We sell end-of-arm tooling to injection moulding shops from a catalogue. Their take-out robots need a small pneumatic angular jaw gripper that pulls the sprue and its runners out of the open mould.

1. Hold sprues and runners 3 to 10 mm thick. Payload is 0.5 kg, with the robot accelerating at up to 20 m/s².
2. Grip with 100 N at 6 bar, both jaws summed, at the middle of the gripping length.
3. Open to at least 40 mm between the tips, and reach at least 45 mm past the body.
4. The mould still holds the sprue when the jaws close. In the outer half of the jaws it may stand off centre by up to half its thickness. The jaws must settle on it there, not drag it to the centre.
5. The robot has one air line to spare, at 6 bar and never above 7. The gripper must open by itself when that line is vented. Dropping the sprue on loss of air is acceptable. Closing and opening take 0.2 s each at most.
6. Stay within 55 mm wide when open, 30 mm thick and 155 mm long, and weigh no more than 160 g.
7. Fit our 20 mm round clamp, 24 mm long, with an M17 x 1 nut beyond it and a G1/8 air fitting in the same end. It must also fit a flat bracket with two M5 screws 20 mm apart and a compact M5 air fitting, 8 mm across, midway between them.
8. Work at up to 50 °C on filtered air for 5 million cycles, with only seals replaced.
9. We need 800 a year. We are a small milling and turning shop with no moulds or casting dies. One fitter assembles with hand tools.

## Design

### What the jaws must deliver

The grip is 100 N in all, so 50 N a jaw. I place the middle tooth 42 mm from the pivot, so each jaw needs 50 N x 42 mm = 2.1 N·m after spring and friction.

The payload needs 0.5 kg x (9.8 + 20) m/s² = 15 N of hold. At a friction of 0.3 that takes 50 N of summed grip, even at the last teeth.

The third load comes from the mould. A sprue that stands off centre must not be dragged across, so the jaws can't be tied to each other.

### Two jaws that don't know about each other

| Choice | Option | At the brief's limits | Result |
|---|---|---|---|
| Drive | One piston along the shank, wedging both jaws at 45° | Twice 163 N of thrust at 6 bar needs a 26.3 mm bore, with 1.8 mm walls in 30 mm | Fits, but couples the jaws and drags the sprue |
| Drive | Two pistons back to back in a cross bore | One air space between them, one line | Chosen |
| Bore | 16 mm | 68 N at the middle tooth | Too weak |
| Bore | 20 mm | 120 N | Chosen |
| Bore | 25 mm | About 200 N, in a thicker block | Twice the need |
| Return | One spring shared by both jaws | 52 mm free, eight coil diameters | Buckles unless guided |
| Return | One spring a jaw | 26 mm free, four coil diameters | Chosen |

Air between the pistons drives them apart. Each pushes a jaw's tail outward, so the tips close. When one jaw meets the sprue it waits for the other. What remains is the difference between an open jaw and a shut one, at most (3.10 − 2.52) N·m / 42 mm = 14 N of side push at the middle tooth.

### From air to grip

- Thrust: 0.6 MPa x 314 mm² = 188 N. I take off a tenth for friction, which leaves 170 N.
- Lever: the tail's nose touches the piston 17.9 mm below the pivot when shut, and 20.2 mm when open.
- Spring: it takes 0.52 N·m when shut.
- Net: 170 N x 17.9 mm − 0.52 N·m = 2.52 N·m against the 2.1 needed.
- Grip, both jaws: 120 N at the middle tooth, 76 N at the last one.

The piston moves 5.5 mm to shut the jaws, and the jaw swings 16.3°. The R6 nose stays within 1.7 mm of the bore's centre, so it hardly tilts the piston.

### Opening without a second line

Each jaw has a compression spring 7.4 mm above its pivot, between a seat in the body's central web and a pocket in the jaw. It pushes with 49 N open and 65 N shut. At the open end, where it is weakest, 49 N x 6.8 mm / 20.2 mm = 16.5 N is left to send the piston home. I estimate seal drag at 2 to 4 N, still to be measured.

The wire works hard: 8 x 65 N x 6.6 mm / (π x 1.2³ mm³) x 1.28 = 810 MPa when shut, before bending.

### Stops, and how far the pair may float

Open, each tail lands flat on the end of the cylinder's roof, 14 mm from the centre. This sets 44 mm between the tips.

Shut empty, the jaws meet at their last teeth. Either jaw may pass the axis there by 2.2 mm before a pad on its heel lands on the web. That stop keeps the seal in its bore: its outer edge gets to 11.3 mm from the centre, and the full bore ends at 12.5 mm.

At the middle tooth a jaw may pass the axis by 1.2 mm. A 3 mm runner that stands half its thickness off centre and sinks into the gullets needs 1.0 mm there. Just 0.1 mm more on the pad would take away 0.1 mm x 42 / 9.8 = 0.4 mm and fall 0.2 mm short.

At 7 bar the pad takes (3.86 − 0.55) N·m / 9.8 mm = 340 N. The jaw's thin section is beside the spring pocket, where 1.4 mm of wall is left on each side. I estimate about 130 MPa there, to be tested.

### Teeth for a 3 mm runner

Each jaw has 16 teeth at 3.5 mm pitch and 2 mm deep. Their square flanks face the body, so they hook the sprue as the robot pulls. The tooth lines shut nearly parallel. Facing gullets then leave room for a round of 2.3 mm at the tips and about 2.8 mm near the body, so a 3 mm runner is pinched in all of them.

### A cylinder that is cut open at both ends

The tails have to reach into the bore, so the jaw slots break through its wall from 14 mm outward. A seal pushed past those edges would be nicked. The bore is therefore 20.8 mm there, clear of the seal's 20.5 mm free lip, and a 15° cone closes the lip all round. The bore is finished after the slots and cones, so no burr is left in the seal's track.

### Pieces

At 800 a year, and with no moulds or dies in the shop, the main pieces are cut from stock.

| Piece | Count | Material | Process | What it asks of the shape |
|---|---|---|---|---|
| Body | 1 | Aluminium 6061-T6 | Sawn, turned, milled, bored, anodised | Shank and block in one; slots open at the top |
| Jaw | 2 | Aluminium 7075-T6 | Milled, hard anodised, pivot hole masked | Flat, 12 mm thick; same part both sides |
| Piston | 2 | Acetal (POM) | Turned | Round, one groove |
| Cover | 2 | Aluminium 5052-H32 | Laser cut, countersunk, anodised | Flat, 1.5 mm |
| Spring | 2 | Spring steel | Coiled, ends ground | 7.8 mm outside, 1.2 mm wire |

Bought: lip seals 20 x 14 x 2.55, hardened pins 4 x 20, M2.5 countersunk screws, and an M5 plug with a nylon washer.

### Air and mounting

Air enters by the G1/8 port in the shank's end and rises through a 3.2 mm passage to the middle of the bore. The M5 front port meets the same passage and is supplied plugged. To feed the gripper there, the G1/8 port needs a plug of its own, which isn't included. The hose joins the fixed body, so it doesn't flex with the jaws.

The two M5 mounting holes are blind. Run through, their threads would leave 0.5 mm under the cylinder.

### Assembly and service

1. Stretch a greased seal on each piston and push one in from each side.
2. Screw on the rear cover.
3. Seat a spring, press the jaw over it to its stop, and push the pin in from the front. Repeat on the other side.
4. Screw on the front cover, then fit the washer and plug.

For new seals, take both covers off and push the pins out. The jaws, springs and pistons then come free.

### Check against the brief

1. Sizes 3 to 10 mm: met from the second tooth outward; at the first, the open jaws are only 9.4 mm apart. Payload: 76 N x 0.3 = 23 N at the last teeth against 15 N; met by calculation, with friction on warm plastic to be tested. Pushed sideways, the pair can shift until a heel lands.
2. Grip: met, 120 N against 100 N.
3. Opening: met, 44 mm against 40 mm. Reach: met, 53.7 mm against 45 mm.
4. Off-centre sprue: met as drawn, as a jaw can pass the axis by 1.2 mm at the middle tooth, and by more further out. A 3 mm runner that sinks into the gullets needs the most, 1.0 mm. The 0.2 mm in hand is just 0.2 mm x 9.8 / 42 = 0.05 mm at the heel's pad. It isn't shown for made parts until the tolerances of pad and web, the anodising and the pivot play are added up and kept within that. With a heel on its stop, the seal still has 1.2 mm left in its full bore. The gripper doesn't centre a part, so a tool that must place one needs a nest or cups.
5. One line: met. Opens when vented: met by calculation, with seal drag to be measured. Closing takes 5.5 mm / 65 mm/s = 0.08 s with a flow control; both times are to be tested. The flow control must be fitted in the supply. Run empty without it, a jaw strikes its heel stop at an estimated 300 MPa or more, which it won't survive for long.
6. Size: met, 47.4 x 24 mm in 55 x 30 mm, and 141 mm of the 155 mm at the longest point of the swing. Mass: about 135 g of the 160 g by estimate, to be weighed.
7. Interfaces: met, by a 20 h9 shank 24 mm long with M17 x 1 and G1/8 at its end, and two M5 holes 20 mm apart with the M5 port midway. The front recess is 8.2 mm, so wider M5 fittings don't enter.
8. 50 °C: met, as from 20 °C the piston outgrows its bore by (110 − 23) x 10⁻⁶/K x 20 mm x 30 K = 0.05 mm, and has 0.2 mm of play. Five million cycles: to be tested. The springs have only a few per cent in hand against fatigue on a full stroke, and a thin runner far off centre can land a heel on its stop every cycle. Before release the springs must be shot-peened or less stressed, and the jaw's fatigue beside the spring pocket and the wear of its bare pivot hole worked out.
9. Shop: met, with no moulds or dies. Volume: 800 a year is about 16 a week, and the machine and fitting hours for that are still to be worked out. One fitter with hand tools: met, as a jaw is pressed over its spring with 49 N and the pins can be tapped in with a drift. Laser cutting, spring coiling and anodising are outside a milling and turning shop's trade and are ordered in.

design.py (build123d, millimetres) builds the pieces and their assembly, and ends with product, the parts list, where each made piece names the folder of its shop programs. Its other words: bodies: what moves as one, the first standing still; joints: a tree, each at 0 in the pose drawn; stops: copies that meet at the end of a range; followers: pushed along until they touch; springs: their two ends; order: each copy with the way it comes from, and how far; show: about six seconds of the product at work; stands: false if it is held, hung or bolted down; mounted: what a wall, door or bench holds; part_of: the larger machine; yearly: how many are made in a year; spec: the ratings, loads, sizes and flows of such a product; drives: what moves each axis; tools: tool points with their payload.

FILE: design.py
"""Single-acting pneumatic angular sprue gripper, size 20, with long serrated jaws.

Air between two pistons drives them apart along a cross bore. Each pushes a jaw's tail
outward, so the tips close. Vented, each jaw is opened to its stop by a spring above its pivot.

It is the floating, non-self-centring type: the mould still holds the sprue when the jaws close,
so they settle on it where it stands, up to half its thickness off the axis, and don't bend it.
"""
from math import asin, atan2, cos, degrees, hypot, pi, radians, sin, sqrt, tan

from build123d import *


# Shank
SHANK_D = 19.98  # 20 h9 seat for a standard end-of-arm clamp
SHANK_L = 24
SHANK_CHAMFER = 0.5
THREAD_D, THREAD_PITCH, THREAD_L = 17, 1, 10  # M17 x 1
THREAD_CHAMFER = 0.8
RELIEF_D, RELIEF_W = 15.6, 1.5

# Block
BLOCK_W, BLOCK_T, CORNER, CORNER_BLEND = 35, 24, 1.8, 0.5
BLOCK_Z = THREAD_L + SHANK_L
SHOULDER_Z = BLOCK_Z + 37.3
BEVEL_Z = BLOCK_Z + 42
TOP_Z = SHOULDER_Z + 15
TOP_W, TOP_T, TOP_R = 20, 19, 5
EDGE, MOUTH = 0.3, 0.2  # chamfers: outer edges and lead-ins; rims of pockets and plain holes

# Cylinder
BORE_D, BORE_Z = 20, BLOCK_Z + 18
ROOF_X = 14  # the jaw slot cuts the cylinder open from here out
LEAD_D, LEAD_ANGLE = 20.8, 15  # a seal's free lip passes the slot untouched, then a cone closes it all round
TRACK_X = ROOF_X - (LEAD_D - BORE_D) / 2 / tan(radians(LEAD_ANGLE))
ROOF_Z = BORE_Z + BORE_D / 2 + 2

# Jaw slots and pivots
JAW_T = 12
SLOT_W = JAW_T + 0.15  # anodising takes 0.035 of the play
SLOT_R = 2.1
WEB_W, WEB_Z = 9, TOP_Z - 3.5
PIVOT_X, PIVOT_Z = 10.5, BLOCK_Z + 36.5  # under the cover's corners
PIN_D, PIN_L = 4, 20  # ISO 8734 hardened dowel, m6 in H7
PIVOT_HOLE_D = 4.04  # running fit on the bought dowel

# Air ways
INLET_D, INLET_PITCH, INLET_L = 9.728, 0.907, 10  # G1/8 port in the shank's end
INLET_DRILL, INLET_DEPTH = 8.8, 32
FEED_D = 3.2
CROSS_D = 2.5  # from the front port to the feed
PORT_Z = BLOCK_Z + 5
M5, M5_PITCH, M5_DRILL = 5, 0.8, 4.2
PORT_THREAD_L, PORT_DEPTH = 8.7, 10  # M5 front port, below the face
PLUG_D, PLUG_KEY = 8, 2.5
PLUG_HEAD, PLUG_L = 1, 6
GASKET_D, GASKET_T = 7.8, 0.5  # the flat gasket of M5 air fittings
# One flat seat with the thread starting at its floor: it takes the plug, or a compact M5 fitting (8 round or 7 across flats)
PORT_SEAT_D, PORT_SEAT_H = PLUG_D + 0.2, PLUG_HEAD + GASKET_T

# Two M5 mounting holes
MOUNT_PITCH, MOUNT_SINK = 20, 5.5
MOUNT_THREAD_L, MOUNT_DEPTH = 5.8, 7  # blind, to keep the cylinder's wall

# Covers: right-angled triangles whose upper corners lie over the pins
COVER_R, COVER_GAP = 2.1, 0.25
COVER_T = 1.5
COVER_CORNERS = [(-PIVOT_X, 0), (0, -PIVOT_X), (PIVOT_X, 0)]
SCREW_DROP = 1
SCREW_D, SCREW_PITCH, SCREW_HEAD_D, SCREW_KEY = 2.5, 0.45, 4.7, 1.5
SCREW_L, SCREW_DRILL, SCREW_THREAD_L, SCREW_DEPTH = 6, 2.05, 5.5, 7
SCREW_HEAD_H, COVER_HOLE_D = 1.5, 3.5  # the wide hole leaves a land under the countersink
COVER_SINK_D = SCREW_D + 2 * SCREW_HEAD_H  # takes an ISO 7721 countersunk head flush

# Jaw, from its pivot: x toward its back, z along the teeth
TEETH, TOOTH_PITCH, TOOTH_ANGLE = 16, 3.5, 60
CREST_X = -10  # the tooth lines shut nearly parallel, so that every gullet pinches a 3 mm runner
FIRST_TOOTH_Z = 14
ROOT_X = CREST_X + TOOTH_PITCH / tan(radians(TOOTH_ANGLE))
TOOTH_Z = [FIRST_TOOTH_Z + k * TOOTH_PITCH for k in range(TEETH)]
TIP_X, TIP_Z = -6.2, TOOTH_Z[-1] + TOOTH_PITCH
BACK_X, BACK_R = 10.6, 40
TAIL_X, TAIL_Z = 11.4, -20.5
JAW_CHAMFER = 0.5
LIGHTENING = [(8, -0.7, 17), (6, -2.7, 29), (4, -4, 40)]  # diameter, x, z
JAW_HOLES = [(PIVOT_HOLE_D, 0, 0, EDGE), *[(*hole, MOUTH) for hole in LIGHTENING]]
HUB_R, HUB_X, NECK_X, INSIDE_R = 4, -4.3, -2.5, 2.1
PAD_X = -8.5  # the heel's stop pad runs from the tooth line to here, and lands on the middle of the web
THROAT_RISE, THROAT_R = 1.5, 3.5  # behind the pad the heel rises clear of the web's edge and blends into the neck
NOSE_R, NOSE_X, NOSE_Z, NOSE_RUNOUT = 6, 10.5, -18, 18  # the arc that bears on the piston, and the angle where it ends

# Opening springs, one a jaw, each from a seat in the web to a seat in the jaw: 49 N open and 65 N shut, or 17 to 30 N on the piston.
# They are four coil diameters long and can't buckle; a full stroke works the music wire from 570 to 880 MPa, bending included
SPRING_D, SPRING_WIRE, SPRING_COILS, SPRING_FREE = 7.8, 1.2, 10, 26
SPRING_ARM = 7.4
SPRING_Z = PIVOT_Z + SPRING_ARM
SEAT_D, WEB_SEAT_X, JAW_SEAT_X = 8.2, 0.6, 19  # the seats centre the end coils
SEAT_LEAN = 8.5  # both seats are in line at this lean, midway from open to a usual grip
POCKET_D, JAW_SEAT_H = 9.2, 2  # above its seat the jaw's pocket widens, clear of the bowed coils

# Travel: open, each tail lands flat on the roof's end. Shut empty, the jaws meet at their last teeth and bear on each other.
# A heel's pad lands flat on the web only when the pair floats aside, and so keeps its piston's seal in the track
OPENING = 44  # the rated opening between the tips, where the vented gripper rests
OVERRUN = 2.2  # how far a jaw's last tooth can float past the axis; leaves 1.2 mm at the middle tooth, where a sunk 3 mm runner needs 1.0


def lean_for(gap, x=CREST_X, z=TOOTH_Z[-1]):
    """The tooth line's lean from upright that leaves this gap between the last teeth, or between another point of each jaw."""
    return degrees(asin((gap / 2 - PIVOT_X) / hypot(x, z)) - atan2(x, z))


LEAN_OPEN, LEAN_STOP = lean_for(OPENING, ROOT_X, TIP_Z), lean_for(-2 * OVERRUN)


def on_jaw(x, z, lean=LEAN_OPEN):
    """Where a point of the right jaw lies at that lean."""
    a = radians(lean)
    return Vector(PIVOT_X + x * cos(a) + z * sin(a), 0, PIVOT_Z - x * sin(a) + z * cos(a))


def in_jaw(x, z, lean):
    """The point of the right jaw that lies at this place at that lean."""
    a = radians(lean)
    return (x - PIVOT_X) * cos(a) - (z - PIVOT_Z) * sin(a), (x - PIVOT_X) * sin(a) + (z - PIVOT_Z) * cos(a)


def piston_face(lean):
    return on_jaw(NOSE_X, NOSE_Z, lean).X - NOSE_R


# A spring bows a little between its seats; it is drawn straight, touching each with its rim
WEB_SEAT, JAW_SEAT = Vector(WEB_SEAT_X, 0, SPRING_Z), on_jaw(*in_jaw(JAW_SEAT_X, SPRING_Z, SEAT_LEAN))
SPRING_DIP = degrees(atan2(WEB_SEAT.Z - JAW_SEAT.Z, JAW_SEAT.X - WEB_SEAT.X))
SPRING_STANDOFF = [SPRING_D / 2 * tan(radians(tilt)) for tilt in (SPRING_DIP, LEAN_OPEN - SEAT_LEAN - SPRING_DIP)]
SPRING_FITTED = (JAW_SEAT - WEB_SEAT).length - sum(SPRING_STANDOFF)

# Pistons: at rest their bosses nearly meet, and keep room for the air
PISTON_D, PISTON_L, PISTON_CHAMFER = BORE_D - 0.2, 9.5, 0.4  # runs free to 60 C
BOSS_D, BOSS_H = 8, 0.8
GROOVE_D, GROOVE_W, GROOVE_Z = 14, 2.8, 2.3  # groove for a 20 x 14 x 2.55 lip ring
SEAL_H, SEAL_LIP, SEAL_HEEL, SEAL_HEEL_D = 2.55, 0.6, 1.2, 19.4
SEAL_SPREAD, SEAL_EDGE = 0.25, 0.4  # each lip's interference, 14% in all, and the width of its sealing edge

# Output at 6 bar, nearly shut, both jaws summed, after spring and friction: 168 N at 30 mm, 120 N at the middle tooth, 76 N at the last
BAR, MOST_BAR, EFFICIENCY = 6, 7, 0.9
GRIP_N, GRIP_Z = 100, TOOTH_Z[TEETH // 2]  # the rated grip, taken at the middle tooth

DRILL_POINT = 140
FRONT = Plane.XZ.offset(BLOCK_T / 2)
REAR = Plane((0, BLOCK_T / 2, 0), x_dir=(-1, 0, 0), z_dir=(0, 1, 0))
UPWARD, DOWNWARD = (Align.CENTER, Align.MIN), (Align.CENTER, Align.CENTER, Align.MAX)


def thrust(bar):
    """Newtons from one piston, less friction."""
    return round(EFFICIENCY * bar / 10 * pi * BORE_D**2 / 4)


def stroke_for(gap):
    """How far a piston moves out to leave this gap between the last teeth."""
    return piston_face(lean_for(gap)) - piston_face(LEAN_OPEN)


def point_length(d):
    return d / 2 / tan(radians(DRILL_POINT / 2))


def stepped_hole(steps, mouth=0):
    """A hole down from z = 0 through steps of (diameter, depth), with a chamfered mouth and a drill's point."""
    outline, above = [(0, 0)], mouth
    if mouth:
        outline.append((steps[0][0] / 2 + mouth, 0))
    for d, depth in steps:
        outline += [(d / 2, -above), (d / 2, -depth)]
        above = depth
    with BuildPart(mode=Mode.PRIVATE) as hole:
        with BuildSketch(Plane.XZ):
            Polygon(*outline, (0, -depth - point_length(d)), align=None)
        revolve(axis=Axis.Z)
    return hole.part


def hex_socket(key, depth, rotation=0):
    """A socket for that key down from z = 0, countersunk just past its corners."""
    rim = key / sqrt(3) + MOUTH / 2
    with BuildPart(mode=Mode.PRIVATE) as socket:
        with BuildSketch():
            RegularPolygon(key / 2, 6, major_radius=False, rotation=rotation)
        extrude(amount=-depth)
        Cone(0, rim, rim, align=DOWNWARD)
    return socket.part


def block_outline():
    with BuildSketch(Plane.XZ, mode=Mode.PRIVATE) as outline:
        half = [(BLOCK_W / 2, BLOCK_Z), (BLOCK_W / 2, SHOULDER_Z), (TOP_W / 2, TOP_Z)]
        Polygon(*half, *[(-x, z) for x, z in reversed(half)], align=None)
        fillet(outline.vertices().group_by(Axis.Y)[-1], TOP_R)
    return outline.sketch


def cover_outline(radius):
    with BuildSketch(mode=Mode.PRIVATE) as outline:
        Polygon(*COVER_CORNERS, align=None)
        offset(amount=radius)
    return outline.sketch


def jaw_corners():
    """The jaw's outline without its teeth, from the heel round the tail to the tip: x, z, radius."""
    def level(x, height, lean):
        return x, (height - PIVOT_Z + x * sin(radians(lean))) / cos(radians(lean))

    def round_nose(angle, distance):
        return NOSE_X - distance * cos(angle), NOSE_Z - distance * sin(angle)

    crook = in_jaw(ROOF_X, PIVOT_Z - HUB_R, LEAN_OPEN)
    knee = in_jaw(ROOF_X, BORE_Z + sqrt(BORE_D**2 - SLOT_W**2) / 2, LEAN_OPEN)
    to_knee = knee[0] - NOSE_X, knee[1] - NOSE_Z
    start, end = -atan2(*to_knee) - asin(NOSE_R / hypot(*to_knee)), radians(NOSE_RUNOUT)
    nose = round_nose((start + end) / 2, NOSE_R / cos((end - start) / 2))
    return [(*level(CREST_X, WEB_Z, LEAN_STOP), 0), (*level(PAD_X, WEB_Z, LEAN_STOP), 0),
            (*level(NECK_X, WEB_Z + THROAT_RISE, LEAN_STOP), THROAT_R),
            (*level(HUB_X, PIVOT_Z - HUB_R, LEAN_OPEN), HUB_R), (*crook, INSIDE_R), (*knee, INSIDE_R), (*nose, NOSE_R),
            (nose[0] + (nose[1] - TAIL_Z) * tan(end), TAIL_Z, 0), (TAIL_X, TAIL_Z, 0),
            (BACK_X, 0, BACK_R), (TIP_X, TIP_Z, 0), (ROOT_X, TIP_Z, 0), (CREST_X, TOOTH_Z[-1], 0)]


def make_body():
    with BuildPart() as body:
        # Block, bevelled down to the thinner cheek tops
        extrude(block_outline(), BLOCK_T / 2, both=True)
        with BuildSketch(Plane.YZ):
            Polygon((-BLOCK_T / 2, BLOCK_Z), (BLOCK_T / 2, BLOCK_Z), (BLOCK_T / 2, BEVEL_Z),
                    (0, BEVEL_Z + BLOCK_T / 2), (-BLOCK_T / 2, BEVEL_Z), align=None)
        extrude(amount=BLOCK_W, both=True, mode=Mode.INTERSECT)
        with BuildSketch() as plan:
            Rectangle(BLOCK_W, BLOCK_T)
            chamfer(plan.vertices(), CORNER)
            fillet(plan.vertices(), CORNER_BLEND)
        extrude(amount=TOP_Z, mode=Mode.INTERSECT)
        with BuildPart() as cheeks:
            extrude(block_outline(), TOP_T / 2, both=True)
            chamfer(cheeks.faces().filter_by(Axis.Y).edges(), EDGE)
        chamfer(body.faces().sort_by(Axis.Z)[0].edges(), EDGE)

        # Shank with its end thread and relief
        with BuildSketch(Plane.XZ):
            Polygon((0, 0), (THREAD_D / 2 - THREAD_CHAMFER, 0), (THREAD_D / 2, THREAD_CHAMFER),
                    (THREAD_D / 2, THREAD_L - RELIEF_W), (RELIEF_D / 2, THREAD_L - RELIEF_W), (RELIEF_D / 2, THREAD_L),
                    (SHANK_D / 2 - SHANK_CHAMFER, THREAD_L), (SHANK_D / 2, THREAD_L + SHANK_CHAMFER),
                    (SHANK_D / 2, BLOCK_Z), (0, BLOCK_Z), align=None)
        revolve(axis=Axis.Z)

        # A jaw slot and a spring seat on each side of the web
        for side in (1, -1):
            flank = Plane((0, 0, 0), x_dir=(0, side, 0), z_dir=(side, 0, 0))
            with BuildSketch(flank.offset(WEB_W / 2)):
                with Locations((0, ROOF_Z)):
                    RectangleRounded(SLOT_W, TOP_Z, SLOT_R, align=UPWARD)
            extrude(amount=BLOCK_W, mode=Mode.SUBTRACT)
            with BuildSketch(flank.offset(ROOF_X)):
                with Locations((0, BORE_Z)):
                    Rectangle(SLOT_W, TOP_Z, align=UPWARD)
            extrude(amount=BLOCK_W, mode=Mode.SUBTRACT)
            with Locations(flank.offset(WEB_W / 2) * Pos(0, SPRING_Z)):
                Cylinder(SEAT_D / 2, WEB_W / 2 - WEB_SEAT_X, align=DOWNWARD, mode=Mode.SUBTRACT)
                Cone(SEAT_D / 2, SEAT_D / 2 + EDGE, EDGE, align=DOWNWARD, mode=Mode.SUBTRACT)

        # Cylinder, with a lead-in cone, a wider mouth and a chamfer at each end
        with BuildSketch(Plane.XY.offset(BORE_Z)):
            half = [(BLOCK_W / 2, 0), (BLOCK_W / 2, LEAD_D / 2 + EDGE), (BLOCK_W / 2 - EDGE, LEAD_D / 2),
                    (ROOF_X, LEAD_D / 2), (TRACK_X, BORE_D / 2)]
            Polygon(*half, *[(-x, r) for x, r in reversed(half)], align=None)
        revolve(axis=Axis((0, 0, BORE_Z), (1, 0, 0)), mode=Mode.SUBTRACT)

        # The gap over the web
        with BuildSketch(Plane.YZ):
            with Locations((0, WEB_Z)):
                Rectangle(SLOT_W, TOP_Z, align=UPWARD)
        extrude(amount=BLOCK_W, both=True, mode=Mode.SUBTRACT)

        # Cover pockets with their screw and pin holes
        for face in (FRONT, REAR):
            with BuildSketch(face):
                with Locations((0, PIVOT_Z)):
                    add(cover_outline(COVER_R + COVER_GAP))
            extrude(amount=-COVER_T, mode=Mode.SUBTRACT)
            outside = body.faces().sort_by(Axis(face.origin, face.z_dir))[-1]
            chamfer(outside.inner_wires()[0].edges(), MOUTH)
            with Locations(face * Pos(0, PIVOT_Z - SCREW_DROP, -COVER_T)):
                add(stepped_hole([(SCREW_D, SCREW_THREAD_L), (SCREW_DRILL, SCREW_DEPTH)], EDGE), mode=Mode.SUBTRACT)
            with Locations(*[face * Pos(x, PIVOT_Z, -COVER_T) for x in (-PIVOT_X, PIVOT_X)]):
                add(stepped_hole([(PIN_D, PIN_L / 2)], EDGE), mode=Mode.SUBTRACT)

        # Mounting holes
        with Locations(*[FRONT * Pos(side * MOUNT_PITCH / 2, PORT_Z) for side in (1, -1)]):
            add(stepped_hole([(M5, MOUNT_THREAD_L), (M5_DRILL, MOUNT_DEPTH)], (MOUNT_SINK - M5) / 2), mode=Mode.SUBTRACT)

        # Air ways: up the shank into the cylinder, and in from the front port
        with Locations(Rot(180, 0, 0)):
            add(stepped_hole([(INLET_D, INLET_L), (INLET_DRILL, INLET_DEPTH)], EDGE), mode=Mode.SUBTRACT)
            add(stepped_hole([(FEED_D, BORE_Z)]), mode=Mode.SUBTRACT)
        with Locations(FRONT * Pos(0, PORT_Z)):
            add(stepped_hole([(PORT_SEAT_D, PORT_SEAT_H), (M5, PORT_THREAD_L), (M5_DRILL, PORT_DEPTH)], MOUTH), mode=Mode.SUBTRACT)
            with Locations((0, 0, -PORT_SEAT_H)):
                Cone(M5 / 2, M5 / 2 + MOUTH, MOUTH, align=DOWNWARD, mode=Mode.SUBTRACT)
            add(stepped_hole([(CROSS_D, BLOCK_T / 2)]), mode=Mode.SUBTRACT)
    return body.part


def make_jaw():
    with BuildPart() as jaw:
        # Lever, chamfered all round but for the tooth line
        with BuildSketch(Plane.XZ) as outline:
            Polygon(*[(x, z) for x, z, _ in jaw_corners()], align=None)
            for x, z, radius in jaw_corners():
                if radius:
                    fillet(outline.vertices().sort_by_distance((x, z, 0))[0], radius)
        extrude(amount=JAW_T / 2, both=True)
        chamfer(jaw.faces().filter_by(Axis.Y).edges().filter_by(lambda e: e.center().X > CREST_X + JAW_CHAMFER), JAW_CHAMFER)

        # Saw teeth, their square flanks toward the body
        with BuildSketch(Plane.XZ):
            with Locations(*[(ROOT_X, z) for z in TOOTH_Z[1:]]):
                Polygon((0, 0), (CREST_X - ROOT_X, 0), (CREST_X - ROOT_X, -TOOTH_PITCH), align=None)
        extrude(amount=JAW_T, both=True, mode=Mode.SUBTRACT)

        # Lightening holes and pivot hole
        for d, x, z, mouth in JAW_HOLES:
            with Locations(*[Location((x, -side * JAW_T / 2, z), (side * 90, 0, 0)) for side in (1, -1)]):
                CounterSinkHole(d / 2, d / 2 + mouth, counter_sink_angle=90)

        # Spring pocket, with a lead-in to the seat at its floor
        floor = Plane(Rot(0, -SEAT_LEAN, 0) * Pos(JAW_SEAT_X - PIVOT_X, 0, SPRING_ARM))
        with BuildSketch(floor):
            Polygon((0, 0), (0, SEAT_D / 2), (-JAW_SEAT_H, SEAT_D / 2), (-JAW_SEAT_H - (POCKET_D - SEAT_D) / 2, POCKET_D / 2),
                    (-JAW_SEAT_X, POCKET_D / 2), (-JAW_SEAT_X, 0), align=None)
        revolve(axis=Axis(floor.origin, floor.x_dir), mode=Mode.SUBTRACT)
    return jaw.part


def make_piston():
    with BuildPart() as piston:
        with BuildSketch(Plane.XY.offset(BOSS_H)):
            Circle(PISTON_D / 2)
        extrude(amount=PISTON_L - BOSS_H)
        chamfer(piston.edges().filter_by(GeomType.CIRCLE), PISTON_CHAMFER)
        with BuildSketch():
            Circle(BOSS_D / 2)
        extrude(amount=BOSS_H)
        with BuildSketch(Plane.XY.offset(GROOVE_Z)):
            Circle(BORE_D / 2)
            Circle(GROOVE_D / 2, mode=Mode.SUBTRACT)
        extrude(amount=GROOVE_W, mode=Mode.SUBTRACT)
    return piston.part


def make_cover():
    with BuildPart() as cover:
        extrude(cover_outline(COVER_R), COVER_T)
        fillet(cover.edges().group_by(Axis.Z)[-1], MOUTH)
        with Locations((0, -SCREW_DROP, COVER_T)):
            CounterSinkHole(COVER_HOLE_D / 2, COVER_SINK_D / 2, counter_sink_angle=90)
    return cover.part


def make_spring():
    with BuildPart() as spring:
        with BuildSketch():
            Circle(SPRING_D / 2)
            Circle(SPRING_D / 2 - SPRING_WIRE, mode=Mode.SUBTRACT)
        extrude(amount=SPRING_FITTED)
    return spring.part


def make_piston_seal():
    """A lip ring at its free size, lips at z = 0."""
    inner, outer = GROOVE_D / 2 - SEAL_SPREAD, BORE_D / 2 + SEAL_SPREAD
    with BuildPart() as seal:
        with BuildSketch(Plane.XZ):
            with BuildLine():
                rim = Polyline((outer - SEAL_LIP, 0), (outer, 0), (BORE_D / 2, SEAL_EDGE), (SEAL_HEEL_D / 2, SEAL_H),
                               (GROOVE_D / 2, SEAL_H), (GROOVE_D / 2, SEAL_EDGE), (inner, 0), (inner + SEAL_LIP, 0))
                ThreePointArc(rim @ 1, ((inner + outer) / 2, SEAL_H - SEAL_HEEL), rim @ 0)
            make_face()
        revolve(axis=Axis.Z)
    return seal.part


def make_pin():
    with BuildPart() as pin:
        Cylinder(PIN_D / 2, PIN_L, align=(Align.CENTER, *UPWARD))
        chamfer(pin.edges().filter_by(GeomType.CIRCLE), PIN_D / 10)
    return pin.part


def make_cover_screw():
    with BuildPart() as screw:
        with BuildSketch(Plane.XZ):
            Polygon((0, 0), (0, -SCREW_L), (SCREW_D / 2, -SCREW_L), (SCREW_D / 2, -SCREW_HEAD_H),
                    (SCREW_HEAD_D / 2, (SCREW_HEAD_D - COVER_SINK_D) / 2), (SCREW_HEAD_D / 2, 0), align=None)
        revolve(axis=Axis.Z)
        chamfer(screw.edges().filter_by(GeomType.CIRCLE).sort_by(Axis.Z)[0], SCREW_PITCH / 2)
        add(hex_socket(SCREW_KEY, SCREW_D / 2, rotation=30), mode=Mode.SUBTRACT)
    return screw.part


def make_port_plug():
    with BuildPart() as plug:
        Cylinder(PLUG_D / 2, PLUG_HEAD, align=(Align.CENTER, *UPWARD))
        Cylinder(M5 / 2, PLUG_L, align=DOWNWARD)
        rims = plug.edges().filter_by(GeomType.CIRCLE).sort_by(Axis.Z)
        chamfer([rims[0], rims[-1]], MOUTH)
        with Locations((0, 0, PLUG_HEAD)):
            add(hex_socket(PLUG_KEY, PLUG_KEY), mode=Mode.SUBTRACT)
    return plug.part


def make_plug_seal():
    with BuildPart() as gasket:
        with BuildSketch():
            Circle(GASKET_D / 2)
            Circle(M5 / 2, mode=Mode.SUBTRACT)
        extrude(amount=GASKET_T)
    return gasket.part


if __name__ == "__main__":
    body, jaw, piston, cover, spring = make_body(), make_jaw(), make_piston(), make_cover(), make_spring()
    seal, pin, screw, plug, gasket = make_piston_seal(), make_pin(), make_cover_screw(), make_port_plug(), make_plug_seal()
    opposite = Rot(0, 0, 180)
    at_jaw = Location((PIVOT_X, 0, PIVOT_Z), (0, LEAN_OPEN, 0))
    at_spring = Location(WEB_SEAT, (0, 90 + SPRING_DIP, 0)) * Pos(0, 0, SPRING_STANDOFF[0])
    at_piston = Location((piston_face(LEAN_OPEN) - PISTON_L, 0, BORE_Z), (0, 90, 0))
    at_seal = at_piston * Pos(0, 0, GROOVE_Z + GROOVE_W - SEAL_H)
    at_pin = Location((PIVOT_X, PIN_L / 2, PIVOT_Z), (90, 0, 0))
    at_cover = FRONT * Pos(0, PIVOT_Z, -COVER_T)
    at_screw = FRONT * Pos(0, PIVOT_Z - SCREW_DROP)
    at_plug = FRONT * Pos(0, PORT_Z, -PLUG_HEAD)
    assembly = Compound(children=[
        Location() * body,  # Body-1
        at_jaw * jaw,  # Jaw-1
        opposite * at_jaw * jaw,  # Jaw-2
        at_piston * piston,  # Piston-1
        opposite * at_piston * piston,  # Piston-2
        at_seal * seal,  # Piston seal-1
        opposite * at_seal * seal,  # Piston seal-2
        at_pin * pin,  # Pivot pin-1
        opposite * at_pin * pin,  # Pivot pin-2
        at_spring * spring,  # Spring-1
        opposite * at_spring * spring,  # Spring-2
        at_cover * cover,  # Cover-1
        opposite * at_cover * cover,  # Cover-2
        at_screw * screw,  # Cover screw-1
        opposite * at_screw * screw,  # Cover screw-2
        at_plug * plug,  # Port plug-1
        at_plug * Pos(0, 0, -GASKET_T) * gasket,  # Plug seal-1
    ])

# Joint values are 0 at rest and rise as the jaws close
SWING, STROKE = LEAN_OPEN - LEAN_STOP, stroke_for(-2 * OVERRUN)
SPRING_WAY = (JAW_SEAT - WEB_SEAT).normalized()
GRIP = on_jaw(CREST_X, GRIP_Z)
SIDES = [("right", 1, 1), ("left", -1, 2)]  # name, sign of x, copy number

product = {
    "name": "Pneumatic angular sprue gripper, size 20",
    "yearly": 800,
    "pieces": {
        "Body": {"folder": "body", "material": "aluminium 6061-T6", "finish": "anodised aluminium"},
        "Jaw": {"folder": "jaw", "material": "aluminium 7075-T6", "finish": "anodised aluminium"},
        "Piston": {"folder": "piston", "material": "acetal (POM)", "finish": "black plastic"},
        "Cover": {"folder": "cover", "material": "aluminium 5052-H32", "finish": "#233c73 anodised aluminium"},
        "Spring": {"folder": "spring", "material": "spring steel", "finish": "blackened steel"},
        "Piston seal": {"bought": "pneumatic piston lip seal (U-cup) 20 x 14 x 2.55, NBR 80", "material": "rubber NBR",
                        "finish": "black rubber", "grams": 0.4},
        "Pivot pin": {"bought": f"hardened dowel pin ISO 8734 {PIN_D} m6 x {PIN_L}", "material": "steel", "finish": "steel", "grams": 2},
        "Cover screw": {"bought": "countersunk hex socket screw M2.5 x 6, head 4.7 x 1.5, nickel-plated steel, with locking patch",
                        "material": "steel", "finish": "nickel", "grams": 0.3,
                        "threads": [{"male": True, "d": SCREW_D, "pitch": SCREW_PITCH,
                                     "from": [0, 0, -SCREW_HEAD_H], "to": [0, 0, -SCREW_L]}]},
        "Port plug": {"bought": "M5 blanking plug with hex socket, nickel-plated brass",
                      "material": "brass", "finish": "nickel", "grams": 1.2,
                      "threads": [{"male": True, "d": M5, "pitch": M5_PITCH, "from": [0, 0, 0], "to": [0, 0, -PLUG_L]}]},
        "Plug seal": {"bought": f"nylon sealing washer for M5 air fittings, {M5} x {GASKET_D} x {GASKET_T}", "material": "PA6",
                      "finish": "black plastic", "grams": 0.02},
    },
    "bodies": {
        "housing": ["Body-1"],
        **{f"{side} jaw": [f"Jaw-{n}"] for side, _, n in SIDES},
        **{f"{side} piston": [f"Piston-{n}", f"Piston seal-{n}"] for side, _, n in SIDES},
    },
    "joints": [
        *[{"name": f"{side} jaw", "type": "hinge", "on": "housing", "moves": f"{side} jaw",
           "at": [s * PIVOT_X, 0, PIVOT_Z], "axis": [0, -s, 0], "range": [0, SWING]} for side, s, _ in SIDES],
        *[{"name": f"{side} piston", "type": "slide", "on": "housing", "moves": f"{side} piston",
           "at": [s * piston_face(LEAN_OPEN), 0, BORE_Z], "axis": [s, 0, 0], "range": [0, STROKE]} for side, s, _ in SIDES],
    ],
    "stops": [{"joint": f"{side} jaw", "at": end, "between": [f"Jaw-{n}", "Body-1"]} for side, _, n in SIDES for end in (0, SWING)],
    # Its spring keeps each jaw's nose on the piston
    "followers": [{"joint": f"{side} jaw", "between": [f"Jaw-{n}", f"Piston-{n}"], "toward": -1} for side, _, n in SIDES],
    "springs": [{"copy": f"Spring-{n}", "from": ["housing", [s * WEB_SEAT.X, 0, WEB_SEAT.Z]],
                 "to": [f"{side} jaw", [s * JAW_SEAT.X, 0, JAW_SEAT.Z]]} for side, s, n in SIDES],
    # Supply: air at 3 to 7 bar from the robot's 3/2 valve into the G1/8 port. There are no electrics.
    # Both pistons share one air space, so the two drives are one signal and can't be worked apart
    "drives": [{"joint": f"{side} piston", "by": ["Body-1", f"Piston-{n}"], "rated": thrust(BAR),
                "peak": thrust(MOST_BAR), "speed": 65, "brake": False} for side, _, n in SIDES],
    "tools": [{"on": f"Jaw-{n}", "at": [s * GRIP.X, 0, GRIP.Z], "payload_kg": 0.5} for _, s, n in SIDES],
    # The seals are stretched on and greased, and the pistons pushed straight in; each jaw is pressed over its spring to its stop and pinned
    "order": [
        {"put": ["Body-1"]},
        {"group": "right piston", "steps": [{"put": ["Piston-1"]}, {"put": ["Piston seal-1"], "from": [-1, 0, 0], "travel": 10}]},
        {"put": ["@right piston"], "from": [1, 0, 0], "travel": 25},
        {"group": "left piston", "steps": [{"put": ["Piston-2"]}, {"put": ["Piston seal-2"], "from": [1, 0, 0], "travel": 10}]},
        {"put": ["@left piston"], "from": [-1, 0, 0], "travel": 25},
        {"put": ["Cover-2"], "from": [0, 1, 0], "travel": 10},
        {"put": ["Cover screw-2"], "from": [0, 1, 0], "travel": 15},
        {"put": ["Spring-1"], "from": [SPRING_WAY.X, 0, SPRING_WAY.Z], "travel": 25},
        {"put": ["Jaw-1"], "from": [SPRING_WAY.X, 0, SPRING_WAY.Z], "travel": 25},
        {"put": ["Pivot pin-1"], "from": [0, -1, 0], "travel": 30},
        {"put": ["Spring-2"], "from": [-SPRING_WAY.X, 0, SPRING_WAY.Z], "travel": 25},
        {"put": ["Jaw-2"], "from": [-SPRING_WAY.X, 0, SPRING_WAY.Z], "travel": 25},
        {"put": ["Pivot pin-2"], "from": [0, -1, 0], "travel": 30},
        {"put": ["Cover-1"], "from": [0, -1, 0], "travel": 10},
        {"put": ["Cover screw-1"], "from": [0, -1, 0], "travel": 15},
        {"put": ["Plug seal-1"], "from": [0, -1, 0], "travel": 10},
        {"put": ["Port plug-1"], "from": [0, -1, 0], "travel": 15},
    ],
    "show": [{"move": {f"{side} piston": stroke for side, _, _ in SIDES}, "seconds": seconds}
             for stroke, seconds in [(stroke_for(10), 1), (stroke_for(10), 1.2), (0, 1), (stroke_for(0), 1.1), (stroke_for(0), 0.6), (0, 1.1)]],
    "stands": False,
    "mounted": ["Body-1"],
    "part_of": "end-of-arm tool of a take-out robot",
    "spec": {
        "size": [47.4, BLOCK_T, 140],
        "grams": 135,
        "mates": [["Body-1", "M17x1"], ["Body-1", "G1/8"], ["Body-1", "M5"]],
        "loads": [{"in": "Body-1", "bar": MOST_BAR},
                  *[{"on": f"Jaw-{n}", "newtons": GRIP_N / 2, "way": [s, 0, 0], "at": [s * GRIP.X, 0, GRIP.Z]} for _, s, n in SIDES]],
        "work": [{"drive": f"{side} piston", "by": "fluid", "out": f"{side} jaw", "travel": round(SWING, 1),
                  "newtons": GRIP_N / 2 * GRIP_Z, "rated": thrust(BAR)} for side, _, _ in SIDES],
        "flows": [{"of": "air", "bar": BAR, "in": [0, 0, 1], "out": [0, 0, BORE_Z - (BORE_D + BOSS_D) / 4], "bore": 2.5}],
    },
}
